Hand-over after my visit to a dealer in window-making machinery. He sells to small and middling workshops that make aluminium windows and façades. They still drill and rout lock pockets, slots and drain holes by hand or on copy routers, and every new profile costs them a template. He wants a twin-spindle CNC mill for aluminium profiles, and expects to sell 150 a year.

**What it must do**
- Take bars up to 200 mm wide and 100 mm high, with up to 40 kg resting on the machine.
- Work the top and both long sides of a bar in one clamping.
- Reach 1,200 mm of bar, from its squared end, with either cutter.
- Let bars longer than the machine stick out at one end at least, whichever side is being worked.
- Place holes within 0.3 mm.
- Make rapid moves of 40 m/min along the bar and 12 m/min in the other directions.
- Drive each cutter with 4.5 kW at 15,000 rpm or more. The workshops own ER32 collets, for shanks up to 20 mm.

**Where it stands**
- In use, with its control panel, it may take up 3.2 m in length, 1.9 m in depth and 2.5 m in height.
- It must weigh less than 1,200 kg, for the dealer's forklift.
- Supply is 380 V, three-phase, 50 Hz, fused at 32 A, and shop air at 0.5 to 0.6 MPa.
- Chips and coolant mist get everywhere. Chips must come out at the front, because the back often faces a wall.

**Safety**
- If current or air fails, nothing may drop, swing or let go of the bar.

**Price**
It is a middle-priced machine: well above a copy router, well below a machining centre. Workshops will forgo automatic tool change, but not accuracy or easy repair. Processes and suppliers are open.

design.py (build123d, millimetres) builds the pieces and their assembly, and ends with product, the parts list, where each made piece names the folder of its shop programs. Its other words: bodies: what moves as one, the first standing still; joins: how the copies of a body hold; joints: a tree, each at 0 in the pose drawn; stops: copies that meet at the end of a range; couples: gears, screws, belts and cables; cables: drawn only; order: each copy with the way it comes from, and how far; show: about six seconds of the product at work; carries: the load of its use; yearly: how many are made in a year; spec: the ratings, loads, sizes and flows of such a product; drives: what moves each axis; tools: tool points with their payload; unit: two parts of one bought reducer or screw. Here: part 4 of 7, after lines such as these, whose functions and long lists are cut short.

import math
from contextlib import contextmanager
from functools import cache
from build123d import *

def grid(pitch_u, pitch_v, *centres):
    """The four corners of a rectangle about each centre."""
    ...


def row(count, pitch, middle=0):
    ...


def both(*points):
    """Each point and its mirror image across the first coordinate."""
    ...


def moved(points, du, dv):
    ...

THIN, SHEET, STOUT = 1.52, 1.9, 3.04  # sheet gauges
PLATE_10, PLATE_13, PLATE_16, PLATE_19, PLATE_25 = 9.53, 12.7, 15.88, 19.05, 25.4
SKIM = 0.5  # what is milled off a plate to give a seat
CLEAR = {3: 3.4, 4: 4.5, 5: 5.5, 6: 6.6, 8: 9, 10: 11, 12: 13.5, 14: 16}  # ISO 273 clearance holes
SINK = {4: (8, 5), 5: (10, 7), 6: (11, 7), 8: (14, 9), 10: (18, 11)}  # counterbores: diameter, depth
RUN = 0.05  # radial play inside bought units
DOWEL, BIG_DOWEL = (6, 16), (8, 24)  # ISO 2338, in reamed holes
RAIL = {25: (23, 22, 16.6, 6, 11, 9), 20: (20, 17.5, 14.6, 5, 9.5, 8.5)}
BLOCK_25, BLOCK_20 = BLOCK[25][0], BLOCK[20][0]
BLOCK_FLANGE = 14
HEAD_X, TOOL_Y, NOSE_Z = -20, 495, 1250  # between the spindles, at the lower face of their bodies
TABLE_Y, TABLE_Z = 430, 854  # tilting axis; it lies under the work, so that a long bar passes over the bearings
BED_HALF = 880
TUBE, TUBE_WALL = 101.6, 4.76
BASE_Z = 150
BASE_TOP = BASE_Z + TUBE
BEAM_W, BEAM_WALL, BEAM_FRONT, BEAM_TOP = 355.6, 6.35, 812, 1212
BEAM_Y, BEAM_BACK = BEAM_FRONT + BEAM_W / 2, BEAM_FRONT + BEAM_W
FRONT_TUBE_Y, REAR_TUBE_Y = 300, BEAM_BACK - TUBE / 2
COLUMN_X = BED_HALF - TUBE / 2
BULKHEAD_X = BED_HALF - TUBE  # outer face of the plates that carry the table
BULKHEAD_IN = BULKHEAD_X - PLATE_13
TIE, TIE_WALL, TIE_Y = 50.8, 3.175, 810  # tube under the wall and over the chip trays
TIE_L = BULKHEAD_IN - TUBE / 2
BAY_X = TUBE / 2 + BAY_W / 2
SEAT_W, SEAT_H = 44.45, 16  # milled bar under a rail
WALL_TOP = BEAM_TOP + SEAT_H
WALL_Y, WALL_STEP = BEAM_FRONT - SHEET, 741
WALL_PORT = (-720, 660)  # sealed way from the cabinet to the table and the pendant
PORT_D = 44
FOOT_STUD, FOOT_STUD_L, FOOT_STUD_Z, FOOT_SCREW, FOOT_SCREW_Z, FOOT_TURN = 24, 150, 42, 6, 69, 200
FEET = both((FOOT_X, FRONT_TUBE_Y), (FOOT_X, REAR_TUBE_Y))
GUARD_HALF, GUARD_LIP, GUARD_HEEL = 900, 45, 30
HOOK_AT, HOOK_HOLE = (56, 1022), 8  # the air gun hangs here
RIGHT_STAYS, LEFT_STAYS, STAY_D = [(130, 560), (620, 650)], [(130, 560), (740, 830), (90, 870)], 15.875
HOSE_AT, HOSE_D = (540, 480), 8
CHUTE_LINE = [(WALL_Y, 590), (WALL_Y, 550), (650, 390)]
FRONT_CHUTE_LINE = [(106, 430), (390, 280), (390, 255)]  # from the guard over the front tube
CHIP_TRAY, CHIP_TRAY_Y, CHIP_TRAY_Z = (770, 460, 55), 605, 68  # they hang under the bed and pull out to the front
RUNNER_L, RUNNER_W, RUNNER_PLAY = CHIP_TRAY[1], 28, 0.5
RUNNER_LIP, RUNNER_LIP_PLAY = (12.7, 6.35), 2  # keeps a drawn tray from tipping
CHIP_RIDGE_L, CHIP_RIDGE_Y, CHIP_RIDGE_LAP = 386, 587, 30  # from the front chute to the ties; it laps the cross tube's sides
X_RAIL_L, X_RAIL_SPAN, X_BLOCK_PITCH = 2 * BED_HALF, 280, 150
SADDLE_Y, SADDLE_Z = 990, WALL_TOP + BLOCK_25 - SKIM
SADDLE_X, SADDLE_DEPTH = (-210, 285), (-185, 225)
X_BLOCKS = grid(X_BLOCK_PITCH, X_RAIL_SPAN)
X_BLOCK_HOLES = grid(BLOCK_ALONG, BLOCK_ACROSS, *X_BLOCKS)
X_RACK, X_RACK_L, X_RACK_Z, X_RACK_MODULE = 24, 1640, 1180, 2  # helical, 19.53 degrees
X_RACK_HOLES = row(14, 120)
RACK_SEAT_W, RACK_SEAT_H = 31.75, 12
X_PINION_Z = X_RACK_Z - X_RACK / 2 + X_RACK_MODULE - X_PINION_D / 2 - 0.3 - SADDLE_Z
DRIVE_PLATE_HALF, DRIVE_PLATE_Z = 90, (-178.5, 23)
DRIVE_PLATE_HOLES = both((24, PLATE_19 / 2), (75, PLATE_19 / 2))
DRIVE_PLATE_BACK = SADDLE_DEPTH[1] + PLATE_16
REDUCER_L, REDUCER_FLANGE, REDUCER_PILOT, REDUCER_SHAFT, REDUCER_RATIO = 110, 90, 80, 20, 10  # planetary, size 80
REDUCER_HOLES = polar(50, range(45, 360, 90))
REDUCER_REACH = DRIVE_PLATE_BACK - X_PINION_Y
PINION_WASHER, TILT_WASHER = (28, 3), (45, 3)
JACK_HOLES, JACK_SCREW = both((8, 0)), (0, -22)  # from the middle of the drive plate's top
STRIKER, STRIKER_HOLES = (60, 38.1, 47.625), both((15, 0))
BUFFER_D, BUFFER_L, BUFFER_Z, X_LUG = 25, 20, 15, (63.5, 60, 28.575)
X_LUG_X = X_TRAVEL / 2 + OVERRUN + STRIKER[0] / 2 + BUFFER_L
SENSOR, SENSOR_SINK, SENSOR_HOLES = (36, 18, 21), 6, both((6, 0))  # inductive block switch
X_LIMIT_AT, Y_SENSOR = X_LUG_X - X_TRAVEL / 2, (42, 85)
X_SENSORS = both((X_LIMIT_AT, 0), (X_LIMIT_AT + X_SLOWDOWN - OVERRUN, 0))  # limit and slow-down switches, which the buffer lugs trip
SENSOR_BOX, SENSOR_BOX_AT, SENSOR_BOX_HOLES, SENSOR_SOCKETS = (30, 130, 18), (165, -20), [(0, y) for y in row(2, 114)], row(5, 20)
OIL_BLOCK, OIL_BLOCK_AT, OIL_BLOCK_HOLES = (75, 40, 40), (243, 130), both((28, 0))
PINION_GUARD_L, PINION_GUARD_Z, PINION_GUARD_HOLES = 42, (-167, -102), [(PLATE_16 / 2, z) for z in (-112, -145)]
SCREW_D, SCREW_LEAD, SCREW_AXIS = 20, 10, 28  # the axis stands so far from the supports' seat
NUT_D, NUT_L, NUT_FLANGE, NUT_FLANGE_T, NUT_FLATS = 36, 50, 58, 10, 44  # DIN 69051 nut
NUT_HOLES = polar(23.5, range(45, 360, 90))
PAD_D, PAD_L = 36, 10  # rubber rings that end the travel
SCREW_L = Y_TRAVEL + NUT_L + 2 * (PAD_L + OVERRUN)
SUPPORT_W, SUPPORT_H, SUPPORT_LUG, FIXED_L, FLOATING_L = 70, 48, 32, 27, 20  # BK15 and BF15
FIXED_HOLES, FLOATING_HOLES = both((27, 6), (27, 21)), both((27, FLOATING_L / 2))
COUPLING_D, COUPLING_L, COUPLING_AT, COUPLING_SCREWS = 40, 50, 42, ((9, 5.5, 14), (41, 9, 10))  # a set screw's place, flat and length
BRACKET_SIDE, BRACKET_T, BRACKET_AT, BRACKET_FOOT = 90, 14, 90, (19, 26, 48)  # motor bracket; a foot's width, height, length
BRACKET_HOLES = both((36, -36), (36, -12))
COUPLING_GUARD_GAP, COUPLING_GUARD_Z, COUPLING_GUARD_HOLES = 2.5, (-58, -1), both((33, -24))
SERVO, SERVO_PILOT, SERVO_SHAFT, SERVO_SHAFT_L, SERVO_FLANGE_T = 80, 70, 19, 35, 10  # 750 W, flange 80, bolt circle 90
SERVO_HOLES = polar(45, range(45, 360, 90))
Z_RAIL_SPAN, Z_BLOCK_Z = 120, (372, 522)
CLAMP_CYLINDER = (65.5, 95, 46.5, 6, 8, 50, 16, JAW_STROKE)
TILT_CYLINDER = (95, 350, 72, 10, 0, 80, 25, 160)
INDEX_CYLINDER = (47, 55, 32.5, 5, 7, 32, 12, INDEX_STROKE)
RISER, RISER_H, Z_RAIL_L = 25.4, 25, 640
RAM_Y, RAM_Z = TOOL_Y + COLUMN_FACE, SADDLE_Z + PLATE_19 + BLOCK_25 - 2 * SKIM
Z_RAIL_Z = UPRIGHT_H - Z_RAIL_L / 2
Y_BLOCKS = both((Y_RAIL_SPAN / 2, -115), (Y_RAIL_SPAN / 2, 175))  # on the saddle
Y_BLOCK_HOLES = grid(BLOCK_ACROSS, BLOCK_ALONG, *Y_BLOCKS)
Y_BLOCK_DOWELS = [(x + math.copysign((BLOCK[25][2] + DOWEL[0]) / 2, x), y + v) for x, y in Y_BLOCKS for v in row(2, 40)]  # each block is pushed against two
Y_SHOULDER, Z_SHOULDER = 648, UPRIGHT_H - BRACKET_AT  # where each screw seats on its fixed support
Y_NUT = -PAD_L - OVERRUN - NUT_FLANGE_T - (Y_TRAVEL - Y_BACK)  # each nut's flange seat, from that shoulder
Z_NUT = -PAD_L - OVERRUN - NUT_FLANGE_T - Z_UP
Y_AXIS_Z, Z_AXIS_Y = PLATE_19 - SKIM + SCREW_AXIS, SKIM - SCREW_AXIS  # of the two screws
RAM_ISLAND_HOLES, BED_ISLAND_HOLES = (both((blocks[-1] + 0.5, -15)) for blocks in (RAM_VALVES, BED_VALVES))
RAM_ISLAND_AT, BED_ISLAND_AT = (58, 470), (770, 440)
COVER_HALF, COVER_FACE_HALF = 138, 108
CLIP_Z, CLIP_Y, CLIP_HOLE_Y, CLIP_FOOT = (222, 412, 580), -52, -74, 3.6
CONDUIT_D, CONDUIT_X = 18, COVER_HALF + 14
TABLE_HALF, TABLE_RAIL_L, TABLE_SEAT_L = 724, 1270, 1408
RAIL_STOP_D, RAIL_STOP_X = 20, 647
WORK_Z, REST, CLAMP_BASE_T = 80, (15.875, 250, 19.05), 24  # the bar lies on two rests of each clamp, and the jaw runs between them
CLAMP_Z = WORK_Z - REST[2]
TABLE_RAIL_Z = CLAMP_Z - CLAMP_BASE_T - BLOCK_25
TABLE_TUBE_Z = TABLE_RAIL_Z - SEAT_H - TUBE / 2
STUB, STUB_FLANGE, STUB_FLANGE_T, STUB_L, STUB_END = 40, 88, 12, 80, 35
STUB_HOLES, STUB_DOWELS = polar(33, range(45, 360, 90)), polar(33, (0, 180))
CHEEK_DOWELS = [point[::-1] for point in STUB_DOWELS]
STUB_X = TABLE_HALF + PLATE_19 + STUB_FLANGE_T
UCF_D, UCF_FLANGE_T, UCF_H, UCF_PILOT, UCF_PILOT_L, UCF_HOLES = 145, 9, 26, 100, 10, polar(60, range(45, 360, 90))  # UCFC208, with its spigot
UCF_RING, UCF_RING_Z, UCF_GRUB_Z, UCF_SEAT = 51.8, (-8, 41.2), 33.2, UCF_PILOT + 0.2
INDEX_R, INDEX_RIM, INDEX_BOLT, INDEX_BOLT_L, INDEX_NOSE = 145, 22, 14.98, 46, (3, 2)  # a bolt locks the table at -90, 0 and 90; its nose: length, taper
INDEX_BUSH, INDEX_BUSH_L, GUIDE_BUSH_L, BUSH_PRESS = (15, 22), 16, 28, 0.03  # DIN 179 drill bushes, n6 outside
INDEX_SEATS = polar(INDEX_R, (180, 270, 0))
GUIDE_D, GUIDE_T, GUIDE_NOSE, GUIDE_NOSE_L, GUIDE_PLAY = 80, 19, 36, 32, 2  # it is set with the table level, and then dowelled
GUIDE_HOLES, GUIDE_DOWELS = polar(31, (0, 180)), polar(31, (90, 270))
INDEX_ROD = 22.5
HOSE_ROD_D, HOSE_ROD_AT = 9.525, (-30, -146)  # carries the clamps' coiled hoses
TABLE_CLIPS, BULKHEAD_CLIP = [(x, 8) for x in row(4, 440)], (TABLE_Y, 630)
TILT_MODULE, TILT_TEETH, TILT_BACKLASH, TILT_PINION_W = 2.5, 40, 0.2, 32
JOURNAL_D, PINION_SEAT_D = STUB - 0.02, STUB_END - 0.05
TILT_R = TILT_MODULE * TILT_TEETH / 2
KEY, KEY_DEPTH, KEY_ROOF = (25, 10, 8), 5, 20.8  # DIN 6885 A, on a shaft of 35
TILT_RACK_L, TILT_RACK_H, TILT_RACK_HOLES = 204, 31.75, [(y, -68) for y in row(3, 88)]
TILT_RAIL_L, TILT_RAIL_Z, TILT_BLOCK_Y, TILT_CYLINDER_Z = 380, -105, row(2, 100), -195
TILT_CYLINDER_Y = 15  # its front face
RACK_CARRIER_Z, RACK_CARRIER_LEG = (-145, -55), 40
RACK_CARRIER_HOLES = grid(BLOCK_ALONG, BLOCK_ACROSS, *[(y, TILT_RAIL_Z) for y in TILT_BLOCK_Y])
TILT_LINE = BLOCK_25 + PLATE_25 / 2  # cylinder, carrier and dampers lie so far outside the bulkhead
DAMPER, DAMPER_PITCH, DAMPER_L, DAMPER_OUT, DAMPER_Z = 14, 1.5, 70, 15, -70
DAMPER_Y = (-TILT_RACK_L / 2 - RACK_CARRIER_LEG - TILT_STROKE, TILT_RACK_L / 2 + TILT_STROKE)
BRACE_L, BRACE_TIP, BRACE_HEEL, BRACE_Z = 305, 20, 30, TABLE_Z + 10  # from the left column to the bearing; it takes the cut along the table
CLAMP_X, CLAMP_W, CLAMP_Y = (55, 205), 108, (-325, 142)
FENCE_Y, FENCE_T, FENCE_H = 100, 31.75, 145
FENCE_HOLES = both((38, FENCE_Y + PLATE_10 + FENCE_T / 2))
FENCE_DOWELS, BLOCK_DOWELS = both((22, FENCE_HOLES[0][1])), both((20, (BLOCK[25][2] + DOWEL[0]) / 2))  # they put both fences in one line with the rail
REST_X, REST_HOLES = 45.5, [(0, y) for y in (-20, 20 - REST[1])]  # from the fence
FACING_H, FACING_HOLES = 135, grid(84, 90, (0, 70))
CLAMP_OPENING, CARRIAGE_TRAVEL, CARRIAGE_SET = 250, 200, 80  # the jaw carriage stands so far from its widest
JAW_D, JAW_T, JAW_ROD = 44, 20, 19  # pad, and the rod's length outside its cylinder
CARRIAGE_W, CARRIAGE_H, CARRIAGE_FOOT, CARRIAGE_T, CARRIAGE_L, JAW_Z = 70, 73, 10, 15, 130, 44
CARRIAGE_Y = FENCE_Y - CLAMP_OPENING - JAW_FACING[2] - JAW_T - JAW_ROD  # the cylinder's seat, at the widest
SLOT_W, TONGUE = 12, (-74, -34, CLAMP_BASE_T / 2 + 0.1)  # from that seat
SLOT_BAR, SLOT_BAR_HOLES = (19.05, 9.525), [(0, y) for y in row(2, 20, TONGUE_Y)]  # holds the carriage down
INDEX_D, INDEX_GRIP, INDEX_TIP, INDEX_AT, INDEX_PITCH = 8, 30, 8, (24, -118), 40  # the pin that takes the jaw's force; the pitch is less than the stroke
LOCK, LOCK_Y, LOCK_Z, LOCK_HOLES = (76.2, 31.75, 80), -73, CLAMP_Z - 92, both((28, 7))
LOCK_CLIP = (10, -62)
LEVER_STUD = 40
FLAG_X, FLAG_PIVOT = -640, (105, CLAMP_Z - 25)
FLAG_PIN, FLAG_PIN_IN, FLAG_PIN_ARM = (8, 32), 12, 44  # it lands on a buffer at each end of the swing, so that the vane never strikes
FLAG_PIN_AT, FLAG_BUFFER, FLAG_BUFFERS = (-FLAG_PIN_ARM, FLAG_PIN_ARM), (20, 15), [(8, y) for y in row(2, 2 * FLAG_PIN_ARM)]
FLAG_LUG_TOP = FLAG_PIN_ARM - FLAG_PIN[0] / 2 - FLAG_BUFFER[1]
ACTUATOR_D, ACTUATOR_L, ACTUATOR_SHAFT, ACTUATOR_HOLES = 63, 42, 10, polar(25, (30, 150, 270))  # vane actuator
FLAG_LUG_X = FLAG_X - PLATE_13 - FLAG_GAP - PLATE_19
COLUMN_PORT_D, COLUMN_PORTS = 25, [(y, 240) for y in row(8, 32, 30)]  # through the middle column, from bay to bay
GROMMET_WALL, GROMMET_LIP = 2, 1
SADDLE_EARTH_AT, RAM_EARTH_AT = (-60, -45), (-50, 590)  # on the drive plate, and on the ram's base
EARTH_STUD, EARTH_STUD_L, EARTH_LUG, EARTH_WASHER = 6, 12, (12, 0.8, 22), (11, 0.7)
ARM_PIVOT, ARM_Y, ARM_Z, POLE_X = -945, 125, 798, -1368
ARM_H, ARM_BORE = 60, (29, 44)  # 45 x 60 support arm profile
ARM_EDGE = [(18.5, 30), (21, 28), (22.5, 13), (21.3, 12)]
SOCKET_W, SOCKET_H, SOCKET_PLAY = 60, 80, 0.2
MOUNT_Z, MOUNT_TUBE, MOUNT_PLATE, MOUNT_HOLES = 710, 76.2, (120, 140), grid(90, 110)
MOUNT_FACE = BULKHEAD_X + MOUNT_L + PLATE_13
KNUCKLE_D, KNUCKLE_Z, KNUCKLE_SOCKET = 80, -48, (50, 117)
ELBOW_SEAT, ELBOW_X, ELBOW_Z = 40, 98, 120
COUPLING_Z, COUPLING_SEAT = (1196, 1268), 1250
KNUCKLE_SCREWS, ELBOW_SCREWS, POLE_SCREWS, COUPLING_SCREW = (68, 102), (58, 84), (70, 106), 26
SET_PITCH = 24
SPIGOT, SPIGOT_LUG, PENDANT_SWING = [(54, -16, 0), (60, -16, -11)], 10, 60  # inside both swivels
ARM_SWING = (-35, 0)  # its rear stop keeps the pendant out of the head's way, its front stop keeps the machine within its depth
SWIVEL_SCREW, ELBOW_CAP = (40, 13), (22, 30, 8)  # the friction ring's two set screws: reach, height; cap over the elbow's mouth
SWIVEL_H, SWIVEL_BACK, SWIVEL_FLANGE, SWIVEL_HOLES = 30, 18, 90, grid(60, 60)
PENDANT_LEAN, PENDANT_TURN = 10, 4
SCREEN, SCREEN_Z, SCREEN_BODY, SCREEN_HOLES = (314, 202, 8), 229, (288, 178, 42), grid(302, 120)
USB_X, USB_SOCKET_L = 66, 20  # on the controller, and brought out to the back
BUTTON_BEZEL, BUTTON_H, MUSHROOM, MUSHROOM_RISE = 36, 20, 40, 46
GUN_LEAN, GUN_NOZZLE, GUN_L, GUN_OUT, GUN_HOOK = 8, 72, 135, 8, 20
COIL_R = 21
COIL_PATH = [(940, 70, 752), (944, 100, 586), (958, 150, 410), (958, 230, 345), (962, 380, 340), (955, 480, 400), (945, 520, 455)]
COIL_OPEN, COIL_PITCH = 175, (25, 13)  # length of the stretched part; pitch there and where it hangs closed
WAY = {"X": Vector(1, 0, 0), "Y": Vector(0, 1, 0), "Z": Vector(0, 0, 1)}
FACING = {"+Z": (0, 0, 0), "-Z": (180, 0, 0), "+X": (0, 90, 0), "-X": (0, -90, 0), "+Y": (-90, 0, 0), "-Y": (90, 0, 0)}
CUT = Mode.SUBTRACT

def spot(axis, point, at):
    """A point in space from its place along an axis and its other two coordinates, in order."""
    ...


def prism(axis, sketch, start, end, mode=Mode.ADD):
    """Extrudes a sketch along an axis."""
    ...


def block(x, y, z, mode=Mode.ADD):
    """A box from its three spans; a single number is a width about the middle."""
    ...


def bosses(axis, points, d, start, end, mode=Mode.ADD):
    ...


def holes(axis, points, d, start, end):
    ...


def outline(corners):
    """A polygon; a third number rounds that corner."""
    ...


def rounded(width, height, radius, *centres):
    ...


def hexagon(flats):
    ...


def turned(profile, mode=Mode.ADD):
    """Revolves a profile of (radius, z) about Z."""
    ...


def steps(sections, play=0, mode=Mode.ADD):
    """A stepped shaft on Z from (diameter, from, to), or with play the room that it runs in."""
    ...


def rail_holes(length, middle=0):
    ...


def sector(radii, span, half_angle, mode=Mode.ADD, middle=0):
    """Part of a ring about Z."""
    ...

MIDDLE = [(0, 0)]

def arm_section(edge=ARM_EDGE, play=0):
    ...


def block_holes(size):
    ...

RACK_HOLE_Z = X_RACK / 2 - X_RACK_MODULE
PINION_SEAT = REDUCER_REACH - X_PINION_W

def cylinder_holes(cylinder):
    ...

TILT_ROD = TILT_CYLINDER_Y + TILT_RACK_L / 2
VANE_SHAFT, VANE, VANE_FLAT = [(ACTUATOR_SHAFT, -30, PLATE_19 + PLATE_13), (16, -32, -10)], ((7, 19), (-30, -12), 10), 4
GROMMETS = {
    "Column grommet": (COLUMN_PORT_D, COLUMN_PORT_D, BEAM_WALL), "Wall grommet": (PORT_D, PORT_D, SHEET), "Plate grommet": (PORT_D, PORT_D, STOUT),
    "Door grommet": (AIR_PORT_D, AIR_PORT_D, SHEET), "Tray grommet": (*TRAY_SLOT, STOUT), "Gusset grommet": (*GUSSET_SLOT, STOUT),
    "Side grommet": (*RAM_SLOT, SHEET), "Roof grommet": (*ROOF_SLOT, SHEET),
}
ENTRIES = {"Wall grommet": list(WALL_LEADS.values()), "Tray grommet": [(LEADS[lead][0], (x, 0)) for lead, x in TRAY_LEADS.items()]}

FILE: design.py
@cache
def make_grommet(name):
    """Lines a round hole or a slot in a sheet that lies from z = 0 upward; those in the cabinet's skin are closed, and grip each lead."""
    length, width, sheet = GROMMETS[name]

    def ring(more):
        with BuildSketch() as sketch:
            SlotOverall(length + 2 * more, width + 2 * more) if length > width else Circle(width / 2 + more)
        return sketch.sketch
    with BuildPart() as lining:
        prism("Z", ring(GROMMET_LIP), -1.5, 0)
        prism("Z", ring(0), 0, sheet)
        prism("Z", ring(2 * GROMMET_LIP), sheet, sheet + 1.5)
        if name in ENTRIES:
            for d, point in ENTRIES[name]:
                holes("Z", [point], d, -1.5, sheet + 1.5)
        else:
            prism("Z", ring(-GROMMET_WALL), -1.5, sheet + 1.5, CUT)
    return lining.part


@cache
def make_earth_washer():
    with BuildPart() as washer:
        steps([(EARTH_WASHER[0], 0, EARTH_WASHER[1])])
        holes("Z", MIDDLE, 6.4, 0, EARTH_WASHER[1])
    return washer.part


@cache
def make_earth_lug():
    d, thickness, length = EARTH_LUG
    with BuildPart() as lug:
        steps([(d, 0, thickness)])
        block(4, (0, length), (0, thickness))
        bosses("Y", [(0, 2.8)], 5, length - 10, length)
        holes("Z", MIDDLE, 6.4, 0, thickness)
    return lug.part


@cache
def make_controller():
    """Its bezel lies in front of the panel, toward -Y."""
    width, height, depth = SCREEN
    with BuildPart() as controller:
        prism("Y", rounded(width, height, 5), -depth, 0)
        chamfer(controller.edges().group_by(Axis.Y)[0], 2)
        block(SCREEN_BODY[0], (0, SCREEN_BODY[2]), SCREEN_BODY[1])
        block(width - 22, (-depth, 1 - depth), height - 22, CUT)
        block(width - 42, (-depth, 3 - depth), height - 42, CUT)
        block((USB_X - 6.5, USB_X + 6.5), (SCREEN_BODY[2] - 12, SCREEN_BODY[2]), 6, CUT)  # USB socket
        holes("Y", SCREEN_HOLES, 4, 0, -6)
    return controller.part


@cache
def make_screen_glass():
    width, height, depth = SCREEN
    with BuildPart() as glass:
        block(width - 44, (1.5 - depth, 3 - depth), height - 44)
    return glass.part


@cache
def make_usb_socket():
    with BuildPart() as socket:
        steps([(22, -USB_SOCKET_L, 0), (28, 0, 5)])
        block(13, 6, (-7, 5), CUT)
    return socket.part


def button_barrel(top):
    turned([(0, -18), (11, -18), (11, 0), (BUTTON_BEZEL / 2, 0), (BUTTON_BEZEL / 2, top - 3), (BUTTON_BEZEL / 2 - 3, top), (0, top)])


@cache
def make_push_button():
    with BuildPart() as button:
        button_barrel(BUTTON_H - 4)
        turned([(0, 0), (12, 0), (12, BUTTON_H, 1.5), (0, BUTTON_H)])
    return button.part


@cache
def make_stop_button():
    with BuildPart() as button:
        button_barrel(BUTTON_H)
    return button.part


@cache
def make_stop_button_head():
    with BuildPart() as head:
        turned([(0, BUTTON_H), (11, BUTTON_H), (11, MUSHROOM_RISE - 19), (MUSHROOM / 2, MUSHROOM_RISE - 19, 1.5), (MUSHROOM / 2, MUSHROOM_RISE, 9), (0, MUSHROOM_RISE)])
    return head.part


@cache
def make_contact_block():
    with BuildPart() as contacts:
        steps([(29, -8, 0)])
        prism("Z", rounded(30, 40, 2), -48, -8)
        holes("Z", MIDDLE, 22, -16, 0)
        holes("Z", grid(12, 28), 6.5, -48, -44)  # terminal screws
    return contacts.part


# ================================================================ bought: joints of the support arm
def spigot(play=0, swing=(0, 0), mode=Mode.ADD):
    """What turns inside a swivel, with its stop lug; or the room for it."""
    steps(SPIGOT, play, mode)
    sector((26, 32 + play), (-9 - play, -3 + play), SPIGOT_LUG + (swing[1] - swing[0]) / 2, mode, sum(swing) / 2)


def socket_screws(places):
    return [(place, y) for place in places for y in row(2, SET_PITCH)]


WALL_REACH, WALL_DROP = -MOUNT_FACE - ARM_PIVOT, MOUNT_Z - ARM_Z - KNUCKLE_Z
WALL_PLATE = 12


@cache
def make_wall_joint():
    """The origin is on the pivot, at the top face."""
    with BuildPart() as joint:
        turned([(0, 0), (KNUCKLE_D / 2, 0), (KNUCKLE_D / 2, 2 * WALL_DROP, 12), (0, 2 * WALL_DROP)])
        prism("X", rounded(70, -2 * WALL_DROP - 8, 8, (0, WALL_DROP)), 0, WALL_REACH)
        prism("X", rounded(*MOUNT_PLATE, 8, (0, WALL_DROP)), WALL_REACH - WALL_PLATE, WALL_REACH)
        holes("X", moved(MOUNT_HOLES, 0, WALL_DROP), CLEAR[8], WALL_REACH - WALL_PLATE, WALL_REACH)
        holes("X", [(0, WALL_DROP)], PORT_D, -8, WALL_REACH)
        holes("Z", MIDDLE, 40, WALL_DROP - 20, 0)
        spigot(RUN, ARM_SWING, CUT)
    return joint.part


def arm_socket(axis, start, end, level=0):
    """Room for the end of an arm tube, whose 60 side lies in the plane of the arm; its walls pass flat over the tube's two grooves."""
    section = arm_section(ARM_EDGE[:-1], SOCKET_PLAY)
    prism(axis, outline(moved(section, 0, level) if axis == "X" else [(v, u) for u, v in section]), start, end, CUT)


@cache
def make_knuckle():
    seat, mouth = KNUCKLE_SOCKET
    top = SOCKET_H / 2 - KNUCKLE_Z
    with BuildPart() as knuckle:
        turned([(0, RUN), (KNUCKLE_D / 2, RUN), (KNUCKLE_D / 2, top, 6), (0, top)])
        prism("X", rounded(SOCKET_W, SOCKET_H, 9, (0, -KNUCKLE_Z)), -mouth, -10)
        spigot()
        steps([(SPIGOT[0][0], 0, 1)])
        arm_socket("X", -mouth, -seat, -KNUCKLE_Z)
        prism("X", rounded(*ARM_BORE, 4, (0, -KNUCKLE_Z)), -seat, 0, CUT)
        holes("Z", MIDDLE, 40, SPIGOT[0][1], ARM_BORE[1] / 2 - KNUCKLE_Z)
        holes("Z", socket_screws([-x for x in KNUCKLE_SCREWS]), 6, -KNUCKLE_Z, top)
    return knuckle.part


@cache
def make_elbow():
    half, bore = SOCKET_H / 2, ARM_BORE[1] / 2
    with BuildPart() as elbow:
        prism("Y", outline([(-half, ELBOW_Z), (-half, -half, 62), (ELBOW_X, -half), (ELBOW_X, half), (half, half, 4), (half, ELBOW_Z)]), -SOCKET_W / 2, SOCKET_W / 2)
        sides = elbow.edges().filter_by(lambda edge: abs(edge.center().Y) > SOCKET_W / 2 - 1 and edge.center().X < ELBOW_X - 1 and edge.center().Z < ELBOW_Z - 1)
        fillet(sides, 9)
        prism("X", rounded(SOCKET_W + 6, SOCKET_H + 6, 11), ELBOW_X - 8, ELBOW_X)  # bead at the mouth
        prism("Z", rounded(2 * ELBOW_CAP[0], ELBOW_CAP[1], 6, (ELBOW_X, 0)), ARM_H / 2 + 1, ARM_H / 2 + 1 + ELBOW_CAP[2])
        arm_socket("X", ELBOW_SEAT, ELBOW_X)
        arm_socket("Z", ELBOW_SEAT, ELBOW_Z)
        prism("Y", outline([(-bore, ELBOW_SEAT), (-bore, -bore, 45), (ELBOW_SEAT, -bore), (ELBOW_SEAT, bore), (bore, bore, 12), (bore, ELBOW_SEAT)]), -ARM_BORE[0] / 2, ARM_BORE[0] / 2, CUT)
        holes("Z", socket_screws(ELBOW_SCREWS), 6, 0, half)
        holes("X", [(y, z) for z, y in socket_screws(POLE_SCREWS)], 6, 0, half)
    return elbow.part


COUPLING_LOW, COUPLING_STOP = COUPLING_Z[0] - COUPLING_Z[1], COUPLING_SEAT - COUPLING_Z[1]
SWIVEL_D, SWIVEL_SCREWS = 76, [(y, SWIVEL_SCREW[1]) for y in row(2, SET_PITCH, SWIVEL_BACK / 2)]
SWIVEL_FACE = Pos(0, SWIVEL_BACK, SWIVEL_H) * Rot(-PENDANT_LEAN, 0, 0)


@cache
def make_pole_head():
    """The origin is on the top face."""
    with BuildPart() as head:
        prism("Z", rounded(SOCKET_H, SOCKET_W, 9), COUPLING_LOW, COUPLING_STOP)
        steps([(SWIVEL_D, COUPLING_STOP, 0)])
        arm_socket("Z", COUPLING_LOW, COUPLING_STOP)
        holes("Z", MIDDLE, 40, COUPLING_STOP, 0)
        spigot(RUN, (-PENDANT_SWING, PENDANT_SWING), CUT)
        holes("X", [(y, z) for z, y in socket_screws([COUPLING_LOW + COUPLING_SCREW])], 6, 0, SOCKET_H / 2)
    return head.part


@cache
def make_swivel():
    face = Plane(SWIVEL_FACE)
    with BuildPart() as swivel:
        loft([Plane.XY.offset(RUN) * rounded(SWIVEL_D, SWIVEL_D, SWIVEL_D / 2 - 1), face.offset(-10) * rounded(SWIVEL_FLANGE, SWIVEL_FLANGE, 10)])
        extrude(face * rounded(SWIVEL_FLANGE, SWIVEL_FLANGE, 10), amount=-10)
        spigot()
        steps([(SPIGOT[0][0], 0, 1)])
        holes("Z", MIDDLE, 40, SPIGOT[0][1], 1)
        loft([Plane.XY.offset(1) * rounded(38, 38, 18), face * rounded(40, 40, 19)], mode=CUT)
        with Locations(*[face.location * Pos(x, y, -7) for x, y in SWIVEL_HOLES]):
            Cylinder(3, 14, mode=CUT)
        holes("X", SWIVEL_SCREWS, 6, SWIVEL_SCREW[0] - 10, SWIVEL_FLANGE)
    return swivel.part


# ================================================================ bought: air gun
GUN_PIPE = 6
GUN_GRIP = [(0, 18, 20, 0), (22, 22, 40, 8), (70, 22, 32, 14), (GUN_L, 20, 24, 18)]  # sections: depth, thickness, width, set-back
GUN_SLANT, HOSE_GRIP = Vector(1, 0, math.tan(math.radians(GUN_HOOK))), 12
GUN_HANG = Pos(GUARD_HALF, HOOK_AT[0], HOOK_AT[1] - HOOK_HOLE / 2 + GUN_PIPE / 2 * GUN_SLANT.length + SHEET * GUN_SLANT.Z)
GUN_BEND = Pos(GUN_SLANT * GUN_OUT) * Rot(0, -GUN_LEAN, 0) * Pos(0, 0, -GUN_NOZZLE)
GUN = GUN_HANG * GUN_BEND
GUN_END = (GUN * Pos(0, GUN_GRIP[-1][3], -GUN_L)).position


@cache
def make_gun_nozzle():
    """The bent end lies in the hole at the origin and slants down behind the sheet."""
    with BuildPart() as pipe:
        with BuildLine() as path:
            FilletPolyline(GUN_SLANT * -20, GUN_SLANT * GUN_OUT, GUN_BEND.position, radius=5)
        with BuildSketch(Plane(path.line @ 0, z_dir=path.line % 0)):
            Circle(GUN_PIPE / 2)
            Circle(GUN_PIPE / 2 - 1, mode=CUT)
        sweep(path=path.line)
    return pipe.part


@cache
def make_air_gun():
    with BuildPart() as gun:
        loft([Plane(GUN_BEND).offset(-z) * rounded(thick, width, 6, (0, back)) for z, thick, width, back in GUN_GRIP])
        extrude(GUN_BEND * (Plane.YZ * outline([(-6, -18), (-18, -40), (-18, -105), (-12, -105), (-10, -44), (2, -30)])), amount=6, both=True)  # trigger
        with Locations(GUN_BEND * Pos(0, GUN_GRIP[-1][3], -GUN_L)):
            Cylinder(HOSE_D / 2, 2 * HOSE_GRIP, mode=CUT)
    return gun.part


FITTING_L = 22


@cache
def make_hose_fitting():
    with BuildPart() as fitting:
        steps([(14, -14, FITTING_L)])
        prism("Z", hexagon(17), 0, 7)
        holes("Z", MIDDLE, HOSE_D - 3, -14, FITTING_L)
        holes("Z", MIDDLE, HOSE_D, FITTING_L - HOSE_GRIP, FITTING_L)
    return fitting.part


HOSE_FITTING = Pos(BED_HALF + SHEET, *HOSE_AT) * Rot(FACING["+X"])


@cache
def make_coiled_hose():
    """Hangs from the gun's grip, which is the origin, and rises again to its fitting."""
    middle = Spline(*COIL_PATH)
    start, end = GUN_END, (HOSE_FITTING * Pos(0, 0, FITTING_L)).position
    down = Plane(GUN).z_dir * -1
    points, along, turn = [start + down * 5, start + down * 28], 0, 90
    while along < middle.length:
        ahead = middle % (along / middle.length)
        out = (WAY["X"] - ahead * ahead.X).normalized()
        points.append(middle @ (along / middle.length) + out.rotate(Axis((0, 0, 0), ahead), turn) * COIL_R)
        along, turn = along + COIL_PITCH[along > COIL_OPEN] / 6, turn + 60
    coil = Spline(*[point - start for point in (*points, end + WAY["X"] * 5)], tangents=[down, -WAY["X"]], tangent_scalars=[0.2, 0.2])
    ends = Edge.make_line(down * -HOSE_GRIP, coil @ 0), Edge.make_line(coil @ 1, end - start - WAY["X"] * HOSE_GRIP)
    turns = len(points) // 6
    with BuildPart() as hose:
        with BuildSketch(Plane(down * -HOSE_GRIP, z_dir=down)):
            Circle(HOSE_D / 2)
        sweep(path=Wire([*ends, *[coil.trim(k / turns, (k + 1) / turns) for k in range(turns)]]))
    return hose.part


# ================================================================ where each copy stands, in the order of assembly
PLACES, BODIES, JOINS, ORDER = {}, {"bed": []}, [], []
BENCHES = [ORDER]
SCREWS = {"Cap screw": "ISO4762", "Button screw": "ISO7380", "Set screw": "ISO4026"}  # all on the saddle, ram, slide and table go in with threadlocker


def frame(origin, z="+Z", x="+X"):
    """A place whose own Z and X point along the given axes."""
    return Location(Plane(origin, *(WAY[way[1]] * int(way[0] + "1") for way in (x, z))))


def toward(place, way):
    """A way of a placed piece, as it lies in the machine."""
    return [round(part, 4) + 0 for part in (place * Pos(WAY[way[1]] * int(way[0] + "1"))).position - place.position]


def fit(name, body, places, way="+Z", travel=60, turns=None, **more):
    """Puts copies in, each from its own given way. A bought unit has a name, a body and perhaps a turn for each of its parts."""
    parts = list(zip(name, body, turns or [0] * len(name))) if isinstance(name, tuple) else [(name, body, 0)]
    copies, moves = [], {}
    for place in places if isinstance(places, list) else [places]:
        for piece, link, turn in parts:
            PLACES.setdefault(piece, []).append(place * Rot(0, 0, turn))
            copies.append(f"{piece}-{len(PLACES[piece])}")
            BODIES.setdefault(link, []).append(copies[-1])
            moves.setdefault((*toward(place, way), len(parts) > 1 and len(PLACES[parts[0][0]])), []).append(copies[-1])
    BENCHES[-1] += [{"put": put, **(more or {"from": list(key[:3]), "travel": travel})} for key, put in moves.items()]
    return copies


def screws(size, length, body, places, way, points, level, kind="Cap screw", extra=2, **more):
    """Screws whose heads face one way of a placed piece and bear at a level along it."""
    spots = [place * Location(spot(way[1], point, level), FACING[way]) for place in (places if isinstance(places, list) else [places]) for point in points]
    return fit(f"{kind} M{size}x{length}", body, spots, "+Z", length + extra, **more)


def buttons(*arguments, **more):
    return screws(*arguments, kind="Button screw", **more)


def grubs(*arguments):
    return screws(*arguments, kind="Set screw")


def join(kind, copies, others):
    """Joins the copies in turn to the others, each of which takes an equal share."""
    JOINS.extend([copy, others[k * len(others) // len(copies)], kind] for k, copy in enumerate(copies))
    return copies


def weld(name, body, places, onto, way="+Z", travel=60):
    return join("weld", fit(name, body, places, way, travel), onto)


def clinch(size, body, sheet, place, way, points, level):
    """Nuts pressed into a sheet; their bodies stand on the face that looks one way."""
    join("press", fit(f"Clinch nut M{size}", body, [place * Location(spot(way[1], point, level), FACING[way]) for point in points], "+Z", 4), sheet)


@contextmanager
def aside(name, way, travel=0):
    """What is fitted inside is built on the bench, and then brought in as one: from a way, or along a path."""
    BENCHES.append([])
    yield
    ORDER.append({"group": name, "steps": BENCHES.pop()})
    BENCHES[-1].append({"put": ["@" + name], **({"from": way, "travel": travel} if travel else {"path": way})})


def dowels(size, body, piece, place, way, points, level):
    """Pins pressed into a piece from one way, as far as a level."""
    join("press", fit(f"Dowel {size[0]}x{size[1]}", body, [place * Location(spot(way[1], point, level), FACING[way]) for point in points], "+Z", size[1] + 10), piece)


def clips(body, seats):
    """Each seat lies on the clip's screw, with X off the face and Z along the hoses; returns where the hoses pass."""
    places = [seat * Pos(0, -CLIP_HOLE_Y, 0) for seat in seats]
    fit("Conduit clip", body, places, "+X", 20)
    buttons(3, 8, body, places, "+X", [(CLIP_HOLE_Y, 0)], CLIP_FOOT)
    return [place * Pos(CONDUIT_X - COVER_HALF, CLIP_Y, 0) for place in places]


def rails(name, size, length, body, places):
    copies = fit(name, body, places, "+Z", 30)
    screws(RAIL[size][3], {25: 25, 20: 20}[size], body, places, "+Z", [(x, 0) for x in rail_holes(length)], RAIL[size][1] - RAIL[size][5])
    return copies


def sensors(body, places):
    fit("Limit sensor", body, places, "+Z", 20)
    screws(3, 20, body, places, "+Z", SENSOR_HOLES, SENSOR[2] - SENSOR_SINK)


def grommets(name, body, places):
    return fit(name + " grommet", body, places, "+Z", 10)


def earth_point(body, place, sheet, thickness):
    """A stud pressed through a sheet, bare of paint, with the lug of an earth wire."""
    join("press", fit("Earth stud", body, place * Pos(0, 0, -thickness), "-Z", 15), sheet)
    for name, level in (("Earth washer", 0), ("Earth lug", EARTH_WASHER[1]), ("Earth nut", EARTH_WASHER[1] + EARTH_LUG[1])):
        fit(name, body, place * Pos(0, 0, level), "+Z", 15)


def earth_screw(body, place):
    """The lug of an earth wire on a tapped hole, bare of paint."""
    fit("Earth washer", body, place, "+Z", 15)
    fit("Earth lug", body, place * Pos(0, 0, EARTH_WASHER[1]), "+Z", 15)
    buttons(EARTH_STUD, 10, body, place, "+Z", MIDDLE, EARTH_WASHER[1] + EARTH_LUG[1])


def screw_drive(axis, place, fixed, moving, housing):
    """Ball screw with its nut, supports and coupling, built on the bench."""
    turning, nut = axis + " screw", place * Pos(0, 0, {"y": Y_NUT, "z": Z_NUT}[axis])
    floating = place * Pos(0, 0, -SCREW_L - FLOATING_L)
    with aside(axis + " ball screw", toward(place, "-Y"), 130):
        fit("Ball screw", turning, place)
        fit("Ball nut", moving, nut, "-Z", SCREW_L)
        fit(housing, moving, nut, "-Z", SCREW_L)
        screws(6, 20, moving, nut, "+Z", NUT_HOLES, NUT_FLANGE_T)
        rings = fit("Stop ring", fixed, [place * Pos(0, 0, -PAD_L), place * Pos(0, 0, PAD_L - SCREW_L) * Rot(180, 0, 0)], "+Z", 90)
        join("glue", rings[:1], fit(("Fixed support", "Fixed bearing"), (fixed, turning), place, "+Z", 70)[:1])
        fit("Lock nut", turning, place * Pos(0, 0, FIXED_L + 1), "+Z", 40)
        support, bearing = fit(("Floating support", "Floating bearing"), (fixed, turning), floating, "-Z", 30)
        join("glue", rings[1:], [support])
        join("press", [bearing], [f"Ball screw-{len(PLACES['Ball screw'])}"])  # a light fit, and the circlip that comes with the support
        fit("Coupling", turning, place * Pos(0, 0, COUPLING_AT), "+Z", 30)
    screws(5, 45, fixed, place, "-Y", FIXED_HOLES + moved(FLOATING_HOLES, 0, -SCREW_L - FLOATING_L), SCREW_AXIS - SUPPORT_LUG)
    bracket = place * Pos(0, 0, BRACKET_AT)
    fit("Motor bracket", fixed, bracket, "+Z", 70)
    screws(6, 30, fixed, bracket, "-Y", BRACKET_HOLES, SCREW_AXIS - BRACKET_FOOT[1] + SINK[6][1])
    motor = bracket * Pos(0, 0, BRACKET_T) * Rot(0, 180, 0)
    case, turn = ("Brake servo", 90) if axis == "z" else ("Servo", -90)
    fit((case, case + " shaft"), (fixed, turning), motor, "-Z", 50, turns=(turn, 0))
    screws(6, 20, fixed, motor, "-Z", SERVO_HOLES, -SERVO_FLANGE_T)
    for z, flat, length in COUPLING_SCREWS:
        grubs(6, length, turning, place, "-Y", [(0, COUPLING_AT + z)], -flat - length)
    fit("Coupling guard", fixed, bracket, "-Y", 40)
    buttons(4, 8, fixed, bracket, "-Y", COUPLING_GUARD_HOLES, SCREW_AXIS - BRACKET_FOOT[1] - THIN)
    return nut


# ---------------------------------------------------------------- bed weldment
WORLD = Pos(0, 0, 0)
SIDES = (-1, 1)
TUBE_Z = BASE_Z + TUBE / 2
base_tubes = fit("Base tube", "bed", [Pos(0, y, TUBE_Z) for y in (FRONT_TUBE_Y, REAR_TUBE_Y)])
cross_tubes = weld("Cross tube", "bed", [Pos(x, (FRONT_TUBE_Y + REAR_TUBE_Y) / 2, TUBE_Z) for x in row(3, COLUMN_X)], base_tubes[:1], travel=120)
join("weld", cross_tubes, base_tubes[1:])
columns = weld("Column", "bed", [Pos(x, BEAM_Y, BASE_TOP) for x in row(3, COLUMN_X)], cross_tubes)
join("weld", columns, base_tubes[1:])
BULKHEADS = [Pos(x, TABLE_Y, TABLE_Z) for x in (-BULKHEAD_X, BULKHEAD_IN)]
bulkheads = [copy for name, place, column in zip(("Bulkhead", "Right bulkhead"), BULKHEADS, columns[::2]) for copy in weld(name, "bed", place, [column], travel=300)]
join("weld", bulkheads, cross_tubes[::2])
join("weld", bulkheads, base_tubes[:1])
INNER_BAYS = row(2, TUBE + TIE_L)
ties = weld("Tie", "bed", [Pos(x, TIE_Y, BASE_TOP - TIE / 2) for x in INNER_BAYS], cross_tubes[1:2], "-Z")
join("weld", ties, bulkheads)
weld("Chip ridge", "bed", Pos(0, CHIP_RIDGE_Y, BASE_TOP), cross_tubes[1:2])
floors = weld("Cabinet floor", "bed", frame((-BAY_X, BEAM_FRONT, BASE_TOP + SHEET), "-Z", "-X"), ties[:1], "-Z")
floors += weld("Cabinet floor", "bed", Pos(BAY_X, BEAM_FRONT, BASE_TOP), ties[1:])
for others in (base_tubes[1:], columns[:2], columns[1:]):
    join("weld", floors, others)
beam = weld("Beam", "bed", Pos(0, BEAM_Y, BEAM_TOP - TUBE / 2), columns[1:2])
join("weld", columns[::2], beam)
wall = weld("Rear wall", "bed", Pos(0, WALL_Y, BASE_TOP), beam, travel=1000)
join("weld", columns + ties, wall)
join("weld", weld("Brace", "bed", Pos(-BULKHEAD_X, BEAM_FRONT, BRACE_Z), bulkheads[:1], "-X", 120), columns[:1])
weld("Chute", "bed", Pos(0, *CHUTE_LINE[1]), wall, "-Y", 200)
join("weld", fit("Front chute", "bed", Pos(0, *FRONT_CHUTE_LINE[1]), "-Y", 400) * 2, bulkheads)
TRAYS_X = row(2, 2 * BAY_X)
runners = weld("Runner", "bed", [Pos(x, CHIP_TRAY_Y, CHIP_TRAY_Z) * Rot(0, 0, turn) * Pos(-CHIP_TRAY[0] / 2 - RUNNER_PLAY, 0, 0) for x in TRAYS_X for turn in (0, 180)],
               [cross_tubes[k] for k in (0, 1, 1, 2)], "-Z")
weld("Runner lip", "bed", [place * Pos(0, 0, CHIP_TRAY[2] + RUNNER_LIP_PLAY) for place in PLACES["Runner"]], runners, "+X", 20)
X_RAILS = [Pos(0, y, WALL_TOP) for y in row(2, X_RAIL_SPAN, SADDLE_Y)]
weld("X rail seat", "bed", [place * Pos(0, 0, -SEAT_H) for place in X_RAILS], beam)
weld("Rack seat", "bed", frame((0, BEAM_BACK, X_RACK_Z), "+Y"), beam)
BUFFER_LUGS = [Pos(0, SADDLE_Y, BEAM_TOP) * Rot(0, 0, turn) * Pos(X_LUG_X, 0, 0) for turn in (180, 0)]
weld("Buffer lug", "bed", BUFFER_LUGS, beam)
weld("Foot pad", "bed", [Pos(x, y, BASE_Z - PLATE_19) for x, y in sorted(FEET, key=lambda foot: foot[1])], base_tubes, "-Z")

weld("Stay", "bed", [frame((-BULKHEAD_X, y, z), "-X", "+Y") for y, z in LEFT_STAYS], bulkheads[:1])
weld("Stay", "bed", [frame((BULKHEAD_X, y, z), "+X", "+Y") for y, z in RIGHT_STAYS], bulkheads[1:])
TILT_DRIVE = Pos(-BULKHEAD_X - TILT_LINE, TABLE_Y, TABLE_Z)
CYLINDER_LUG = TILT_DRIVE * Pos(0, TILT_CYLINDER_Y, TILT_CYLINDER_Z)
weld("Cylinder lug", "bed", CYLINDER_LUG, bulkheads[:1], "-X", 120)
weld("Damper lug", "bed", [TILT_DRIVE * Pos(0, y + side * (DAMPER_OUT + PLATE_19 / 2), DAMPER_Z) for y, side in zip(DAMPER_Y, SIDES)], bulkheads[:1], "-X", 120)
stub = weld("Arm stub", "bed", Pos(-BULKHEAD_X, ARM_Y, MOUNT_Z), bulkheads[:1], "-X")
weld("Arm flange", "bed", Pos(-MOUNT_FACE, ARM_Y, MOUNT_Z), stub, "-X")

grommets("Column", "bed", [frame((side * (TUBE / 2 - BEAM_WALL), BEAM_Y + y, BASE_TOP + z), way, "+Y") for side, way in zip(SIDES, ("-X", "+X")) for y, z in COLUMN_PORTS])
join("press", grommets("Wall", "bed", frame((WALL_PORT[0], BEAM_FRONT, WALL_PORT[1]), "-Y")), wall)

# feet
FOOT_PLACES = [Pos(x, y, 0) for x, y in FEET]
fit("Foot stud", "bed", [place * Pos(0, 0, FOOT_STUD_Z + FOOT_STUD_L) for place in FOOT_PLACES], "-Z", 80)
fit("Foot nut", "bed", [place * Pos(0, 0, BASE_Z - PLATE_19) * Rot(180, 0, 0) for place in FOOT_PLACES], "+Z", 100)
fit("Foot", "bed", [place * Rot(0, 0, FOOT_TURN) for place in FOOT_PLACES], "-Z", 50)
screws(FOOT_SCREW, 16, "bed", PLACES["Foot"], "+X", [(0, FOOT_SCREW_Z)], FOOT_STUD / 2 + 16, extra=60)  # locks the foot on its stud

# ---------------------------------------------------------------- X rails, rack and buffers
rails("X rail", 25, X_RAIL_L, "bed", X_RAILS)
X_RACK_PLACE = Pos(0, BEAM_BACK + RACK_SEAT_H, X_RACK_Z - RACK_HOLE_Z)
fit("X rack", "bed", X_RACK_PLACE, "+Y", 30)
screws(6, 25, "bed", X_RACK_PLACE, "+Y", [(x, RACK_HOLE_Z) for x in X_RACK_HOLES], X_RACK - SINK[6][1])
fit("Buffer", "bed", [lug * frame((0, 0, BUFFER_Z), "-X", "+Y") for lug in BUFFER_LUGS], "+Z", 25)

# ---------------------------------------------------------------- table
TABLE = Pos(0, TABLE_Y, TABLE_Z)
TABLE_RAIL = TABLE * Pos(0, 0, TABLE_RAIL_Z)
FLAG = TABLE * Pos(FLAG_X, *FLAG_PIVOT)
ACTUATOR = TABLE * frame((FLAG_LUG_X, *FLAG_PIVOT), "+X", "+Y")
BED_WAY, = clips("bed", [frame((-BULKHEAD_IN, *BULKHEAD_CLIP), "+Y")])
with aside("table", [0, 0, 1], 400):
    tube = fit("Table tube", "table", TABLE * Pos(0, 0, TABLE_TUBE_Z))
    weld("Table seat", "table", TABLE_RAIL * Pos(0, 0, -SEAT_H), tube)
    lug = weld("Flag lug", "table", TABLE * Pos(FLAG_LUG_X, *FLAG_PIVOT), tube, "+Y")
    CHEEKS = [TABLE * Rot(0, 0, turn) * Pos(TABLE_HALF, 0, 0) for turn in (180, 0)]
    cheeks = [copy for name, place in zip(("Table cheek", "Index cheek"), CHEEKS) for copy in weld(name, "table", place, tube, "+X")]
    join("weld", fit("Hose rod", "table", TABLE * Pos(0, *HOSE_ROD_AT), "-Z") * 2, cheeks)
    for cheek, place in zip(cheeks, CHEEKS):
        dowels(BIG_DOWEL, "table", [cheek], place, "+X", CHEEK_DOWELS, PLATE_19 + STUB_FLANGE_T - BIG_DOWEL[1])
    join("press", fit("Index bush", "table", [CHEEKS[1] * frame((PLATE_19 - INDEX_BUSH_L, y, z), "+X", "+Y") for y, z in INDEX_SEATS], "+Z", 20), cheeks[1:])
    TABLE_WAY = clips("table", [TABLE * frame((x, y, TABLE_TUBE_Z - TUBE / 2), "+X", "-Z") for x, y in TABLE_CLIPS])
    rails("Table rail", 25, TABLE_RAIL_L, "table", TABLE_RAIL)
    for k, x in enumerate(CLAMP_X, 1):
        fit("Rail block", f"clamp {k}", TABLE_RAIL * Pos(x, 0, 0), path=[[TABLE_HALF - 45 - x, 0, 0], [0, 0, 60]])
    fit("Rail stop", "table", TABLE_RAIL * Pos(RAIL_STOP_X, 0, 0))
    join("press", fit("Flag bush", "table", ACTUATOR * Pos(0, 0, PLATE_19), "+Z", 20), lug)
    fit("Flag buffer", "table", [PLACES["Flag lug"][0] * Pos(x, y, FLAG_LUG_TOP) for x, y in FLAG_BUFFERS], "+Z", 20)
    fit(("Vane actuator", "Vane shaft"), ("table", "flag"), ACTUATOR, "-Z", 35)
    screws(5, 50, "table", ACTUATOR, "-Z", ACTUATOR_HOLES, -ACTUATOR_L)

STUBS = [TABLE * frame((side * STUB_X, 0, 0), way, "-Z") for side, way in zip(SIDES, ("-X", "+X"))]
BEARINGS = [place * Pos(0, 0, BULKHEAD_X - STUB_X) for place in STUBS]
fit("Drive shaft", "table", STUBS[0])  # the flanges pass through the bearings' seats
fit("Idle shaft", "table", STUBS[1])
screws(8, 30, "table", STUBS, "+Z", STUB_HOLES, 0)
with aside("flag", [1, 0, 0], 35):
    flag = fit("Stop flag", "flag", FLAG)
    join("press", fit("Flag sleeve", "flag", FLAG * frame((0, 0, 0), "-X", "+Y"), "-Z", 35), flag)
    dowels(FLAG_PIN, "flag", flag, FLAG, "-X", [FLAG_PIN_AT], FLAG_PIN_IN - PLATE_13)
grubs(5, 16, "flag", FLAG, "+Y", [(-PLATE_13 / 2, 0)], VANE_FLAT + 16)
fit(("Bearing housing", "Bearing ring"), ("bed", "table"), BEARINGS, "+Z", 110)
fit("Bearing bolt", "bed", [place * Pos(x, y, UCF_FLANGE_T) for place in BEARINGS for x, y in UCF_HOLES], "+Z", 35)
grubs(8, 8, "table", BEARINGS, "-X", [(0, UCF_GRUB_Z)], -JOURNAL_D / 2 - 8)

# index bolt; it is drawn back for each swing, and a reed switch at each end of its stroke tells the controller
GUIDE = TABLE * frame((BULKHEAD_X, 0, -INDEX_R), "-X", "+Y")
INDEX_CYLINDER_PLACE = GUIDE * Pos(0, 0, -GUIDE_T) * Rot(0, 0, 90)
with aside("index bolt", [1, 0, 0], 70):
    guide = fit("Index guide", "bed", GUIDE)
    join("press", fit("Guide bush", "bed", GUIDE * Pos(0, 0, GUIDE_NOSE_L - GUIDE_BUSH_L), "+Z", 30), guide)
    fit(("Index cylinder", "Index rod"), ("bed", "index"), INDEX_CYLINDER_PLACE, "-Z", 40)
    screws(5, 60, "bed", INDEX_CYLINDER_PLACE, "-Z", cylinder_holes(INDEX_CYLINDER), INDEX_CYLINDER[4] - INDEX_CYLINDER[1])
    fit("Index bolt", "index", INDEX_CYLINDER_PLACE * Pos(0, 0, INDEX_ROD), "+Z", 35)
screws(8, 30, "bed", GUIDE, "-Z", GUIDE_HOLES, -GUIDE_T)
dowels(BIG_DOWEL, "bed", bulkheads[1:], GUIDE, "-Z", GUIDE_DOWELS, BIG_DOWEL[1] / 2)

# tilt drive
TILT_RAIL = frame((-BULKHEAD_X, TABLE_Y, TABLE_Z + TILT_RAIL_Z), "-X", "+Y")
RACK_CARRIER = TILT_DRIVE * Pos(PLATE_25 / 2, 0, 0)
TILT_CYLINDER_PLACE = CYLINDER_LUG * frame((0, 0, 0), "-Y", "-Z")
rails("Tilt rail", 25, TILT_RAIL_L, "bed", TILT_RAIL)
for y in TILT_BLOCK_Y:
    fit("Rail block", "tilt rack", TILT_RAIL * Pos(y, 0, 0), path=[[0, TILT_RAIL_L / 2 + 68 - y, 0], [-120, 0, 0]])
fit("Rack carrier", "tilt rack", RACK_CARRIER, "-X")
screws(8, 25, "tilt rack", RACK_CARRIER, "-X", RACK_CARRIER_HOLES, SINK[8][1] - PLATE_25)
fit(("Tilt cylinder", "Tilt rod"), ("bed", "tilt rack"), TILT_CYLINDER_PLACE, "-Y", 120)
screws(10, 35, "bed", TILT_CYLINDER_PLACE, "+Z", cylinder_holes(TILT_CYLINDER), PLATE_19)
screws(12, 60, "tilt rack", TILT_CYLINDER_PLACE, "+Z", MIDDLE, TILT_ROD + RACK_CARRIER_LEG)
fit("Tilt rack", "tilt rack", RACK_CARRIER * Pos(-PLATE_25, 0, -TILT_R), "-X")
screws(8, 40, "tilt rack", RACK_CARRIER, "-X", TILT_RACK_HOLES, -2 * PLATE_25)  # the play in the rack's holes sets the mesh
fit("Key", "table", STUBS[0] * Pos(STUB_END / 2 - KEY_DEPTH, 0, STUB_L + TILT_PINION_W / 2), "+X", 8)
fit("Tilt pinion", "table", STUBS[0] * Pos(0, 0, STUB_L))
fit("Tilt washer", "table", STUBS[0] * Pos(0, 0, STUB_L + TILT_PINION_W))
screws(8, 20, "table", STUBS[0], "+Z", MIDDLE, STUB_L + TILT_PINION_W + TILT_WASHER[1])
DAMPERS = [TILT_DRIVE * frame((0, y, DAMPER_Z), way) for y, way in zip(DAMPER_Y, ("+Y", "-Y"))]
fit("Damper", "bed", DAMPERS, "-Z", 40)
fit("Damper nut", "bed", [place * Pos(0, 0, -DAMPER_OUT - PLATE_19 - 6) for place in DAMPERS], "-Z", 40)
BED_ISLAND = frame((-BULKHEAD_X, *BED_ISLAND_AT), "-X", "-Z")
fit("Bed island", "bed", BED_ISLAND)
screws(4, 20, "bed", BED_ISLAND, "+Z", BED_ISLAND_HOLES, 10)

# clamps
CLAMPS = [TABLE * Pos(x, 0, CLAMP_Z) for x in CLAMP_X]
CARRIAGES = [place * Pos(0, CARRIAGE_Y + CARRIAGE_SET, 0) for place in CLAMPS]
CLAMP_CYLINDERS = [place * frame((0, 0, JAW_Z), "+Y", way) for place, way in zip(CARRIAGES, ("-X", "+X"))]  # ports and hoses lie on the outer sides
CLAMP_WAYS = []
for k, (clamp, carriage, cylinder) in enumerate(zip(CLAMPS, CARRIAGES, CLAMP_CYLINDERS), 1):
    base, slider, jaw = f"clamp {k}", f"jaw carriage {k}", f"jaw {k}"
    with aside(base, [0, 0, 1], 120):
        plate = fit("Clamp base", base, clamp)
        dowels(DOWEL, base, plate, clamp, "+Z", FENCE_DOWELS, -DOWEL[1] / 2)
        dowels(DOWEL, base, plate, clamp, "-Z", BLOCK_DOWELS, DOWEL[1] / 2 - CLAMP_BASE_T)
        fit("Lock block", base, clamp * Pos(0, LOCK_Y, -CLAMP_BASE_T), "-Z")
        screws(8, 30, base, clamp, "+Z", moved(LOCK_HOLES, 0, LOCK_Y), -SINK[8][1])
        CLAMP_WAYS += clips(base, [clamp * frame((SIDES[k - 1] * LOCK[0] / 2, LOCK_Y + LOCK_CLIP[0], LOCK_CLIP[1] - CLAMP_BASE_T), *(("+Z", "-X"), ("-Z", "+X"))[k - 1])])
        fit("Jaw carriage", slider, carriage)
        fit("Slot bar", slider, carriage * Pos(0, 0, -TONGUE[2]), "-Z", 20)
        screws(6, 25, slider, carriage, "+Z", SLOT_BAR_HOLES, CARRIAGE_FOOT - SINK[6][1])
        fit(("Clamp cylinder", "Clamp rod"), (slider, jaw), cylinder, "-Z", 30)
        screws(6, 100, slider, cylinder, "-Z", cylinder_holes(CLAMP_CYLINDER), CLAMP_CYLINDER[4] - CLAMP_CYLINDER[1])
        pad = fit("Jaw pad", jaw, cylinder * Pos(0, 0, JAW_ROD))
        screws(10, 20, jaw, cylinder, "+Z", MIDDLE, JAW_ROD + JAW_T - SINK[10][1])
        join("glue", fit("Jaw facing", jaw, cylinder * Pos(0, 0, JAW_ROD + JAW_T), "+Z", 10), pad)
        fit("Fence", base, clamp * Pos(0, FENCE_Y + PLATE_10, 0))
        screws(8, 40, base, clamp, "-Z", FENCE_HOLES, -CLAMP_BASE_T)
        fit("Fence facing", base, clamp * Pos(0, FENCE_Y, 0), "-Y")
        screws(4, 12, base, clamp, "-Y", FACING_HOLES, FENCE_Y + SINK[4][1])
        fit("Work rest", base, [clamp * Pos(x, FENCE_Y, 0) for x in row(2, 2 * REST_X)])
        screws(6, 40, base, clamp, "-Z", both(*moved(REST_HOLES, REST_X, FENCE_Y)), -CLAMP_BASE_T)
    screws(8, 25, base, clamp, "+Z", block_holes(25), -SINK[8][1])
    fit("Clamping lever", base, TABLE * frame((CLAMP_X[k - 1], -TUBE / 2 - LEVER_STUD, LOCK_Z), "-Y", "-Z"), "+Z", 45)
    fit("Index pin", f"index pin {k}", carriage * Pos(*INDEX_AT, CARRIAGE_FOOT) * Rot(0, 0, 90), "+Z", 45)

# ---------------------------------------------------------------- saddle and X drive
SADDLE = Pos(HEAD_X, SADDLE_Y, SADDLE_Z)
SADDLE_TOP = SADDLE * Pos(0, 0, PLATE_19)
DRIVE_PLATE = SADDLE * Pos(0, SADDLE_DEPTH[1], 0)
REDUCER = SADDLE * frame((0, DRIVE_PLATE_BACK, X_PINION_Z), "-Y")
X_SERVO = REDUCER * Pos(0, 0, -REDUCER_L)
fit("Rail block", "saddle", [SADDLE * Pos(x, y, WALL_TOP - SADDLE_Z) for x, y in X_BLOCKS], "+X", 1100)
with aside("saddle", [0, 0, 1], 80):
    dowels(DOWEL, "saddle", fit("Saddle", "saddle", SADDLE), SADDLE_TOP, "+Z", Y_BLOCK_DOWELS, 6 - SKIM - DOWEL[1])
    fit("Striker", "saddle", SADDLE, "-Z")
    screws(8, 20, "saddle", SADDLE_TOP, "+Z", STRIKER_HOLES, -SINK[8][1])
    sensors("saddle", [SADDLE * frame((x, y, 0), "-Z") for x, y in X_SENSORS])
screws(8, 20, "saddle", SADDLE_TOP, "+Z", X_BLOCK_HOLES, -SINK[8][1])
with aside("x drive", [0, 1, 0], 80):
    fit("Drive plate", "saddle", DRIVE_PLATE)
    fit(("Reducer", "Reducer output", "Reducer input"), ("saddle", "x pinion", "x rotor"), REDUCER, "-Z")
    screws(6, 30, "saddle", REDUCER, "+Z", REDUCER_HOLES, PLATE_16)
    fit("X pinion", "x pinion", REDUCER * Pos(0, 0, PINION_SEAT))
    fit("Pinion washer", "x pinion", REDUCER * Pos(0, 0, REDUCER_REACH))
    screws(8, 16, "x pinion", REDUCER, "+Z", MIDDLE, REDUCER_REACH + PINION_WASHER[1])
    join("clamp", fit(("Servo", "Servo shaft"), ("saddle", "x rotor"), X_SERVO, "-Z")[1:], ["Reducer input-1"])
    screws(6, 20, "saddle", X_SERVO, "-Z", SERVO_HOLES, -SERVO_FLANGE_T)
screws(8, 35, "saddle", DRIVE_PLATE, "+Y", DRIVE_PLATE_HOLES, PLATE_16)
SADDLE_EARTH = DRIVE_PLATE * frame((SADDLE_EARTH_AT[0], PLATE_16, SADDLE_EARTH_AT[1]), "+Y", "-Z")
earth_screw("saddle", SADDLE_EARTH)
fit("Pinion guard", "saddle", DRIVE_PLATE, "-Z", 80)
for side, way in zip(SIDES, ("-X", "+X")):
    buttons(4, 8, "saddle", DRIVE_PLATE, way, PINION_GUARD_HOLES, side * (DRIVE_PLATE_HALF + SHEET))
JACK = DRIVE_PLATE * Pos(0, PLATE_16 / 2, DRIVE_PLATE_Z[1])
fit("Jack plate", "saddle", JACK)
screws(5, 20, "saddle", JACK, "+Z", JACK_HOLES, PLATE_10)
grubs(6, 16, "saddle", JACK, "+Z", [JACK_SCREW], PLATE_19 - DRIVE_PLATE_Z[1] + 16)
Y_BLOCK_PLACES = [SADDLE_TOP * frame((x, y, BLOCK_25 - SKIM), "-Z", "+Y") for x, y in Y_BLOCKS]
fit("Y block", "saddle", Y_BLOCK_PLACES, "-Z")
screws(6, 25, "saddle", SADDLE_TOP, "+Z", Y_BLOCK_HOLES, BLOCK_FLANGE - SKIM)
sensors("saddle", SADDLE_TOP * frame((*Y_SENSOR, 0), "+Z", "+Y"))
SENSOR_BOX_PLACE = SADDLE_TOP * Pos(*SENSOR_BOX_AT)
fit("Sensor box", "saddle", SENSOR_BOX_PLACE)
screws(4, 25, "saddle", SENSOR_BOX_PLACE, "+Z", SENSOR_BOX_HOLES, SENSOR_BOX[2])
OIL_BLOCK_PLACE = SADDLE_TOP * Pos(*OIL_BLOCK_AT)
fit("Oil block", "saddle", OIL_BLOCK_PLACE)
screws(5, 40, "saddle", OIL_BLOCK_PLACE, "+Z", OIL_BLOCK_HOLES, OIL_BLOCK[2] - 10)

# ---------------------------------------------------------------- ram
RAM = Pos(HEAD_X, RAM_Y, RAM_Z)
RISERS = [RAM * Pos(x, 0, Z_RAIL_Z) for x in row(2, Z_RAIL_SPAN)]
Z_RAILS = [place * frame((0, -RISER_H, 0), "-Y", "+Z") for place in RISERS]
Y_DRIVE = RAM * frame((0, Y_SHOULDER, Y_AXIS_Z), "+Y")
Z_DRIVE = RAM * Pos(0, Z_AXIS_Y, Z_SHOULDER)
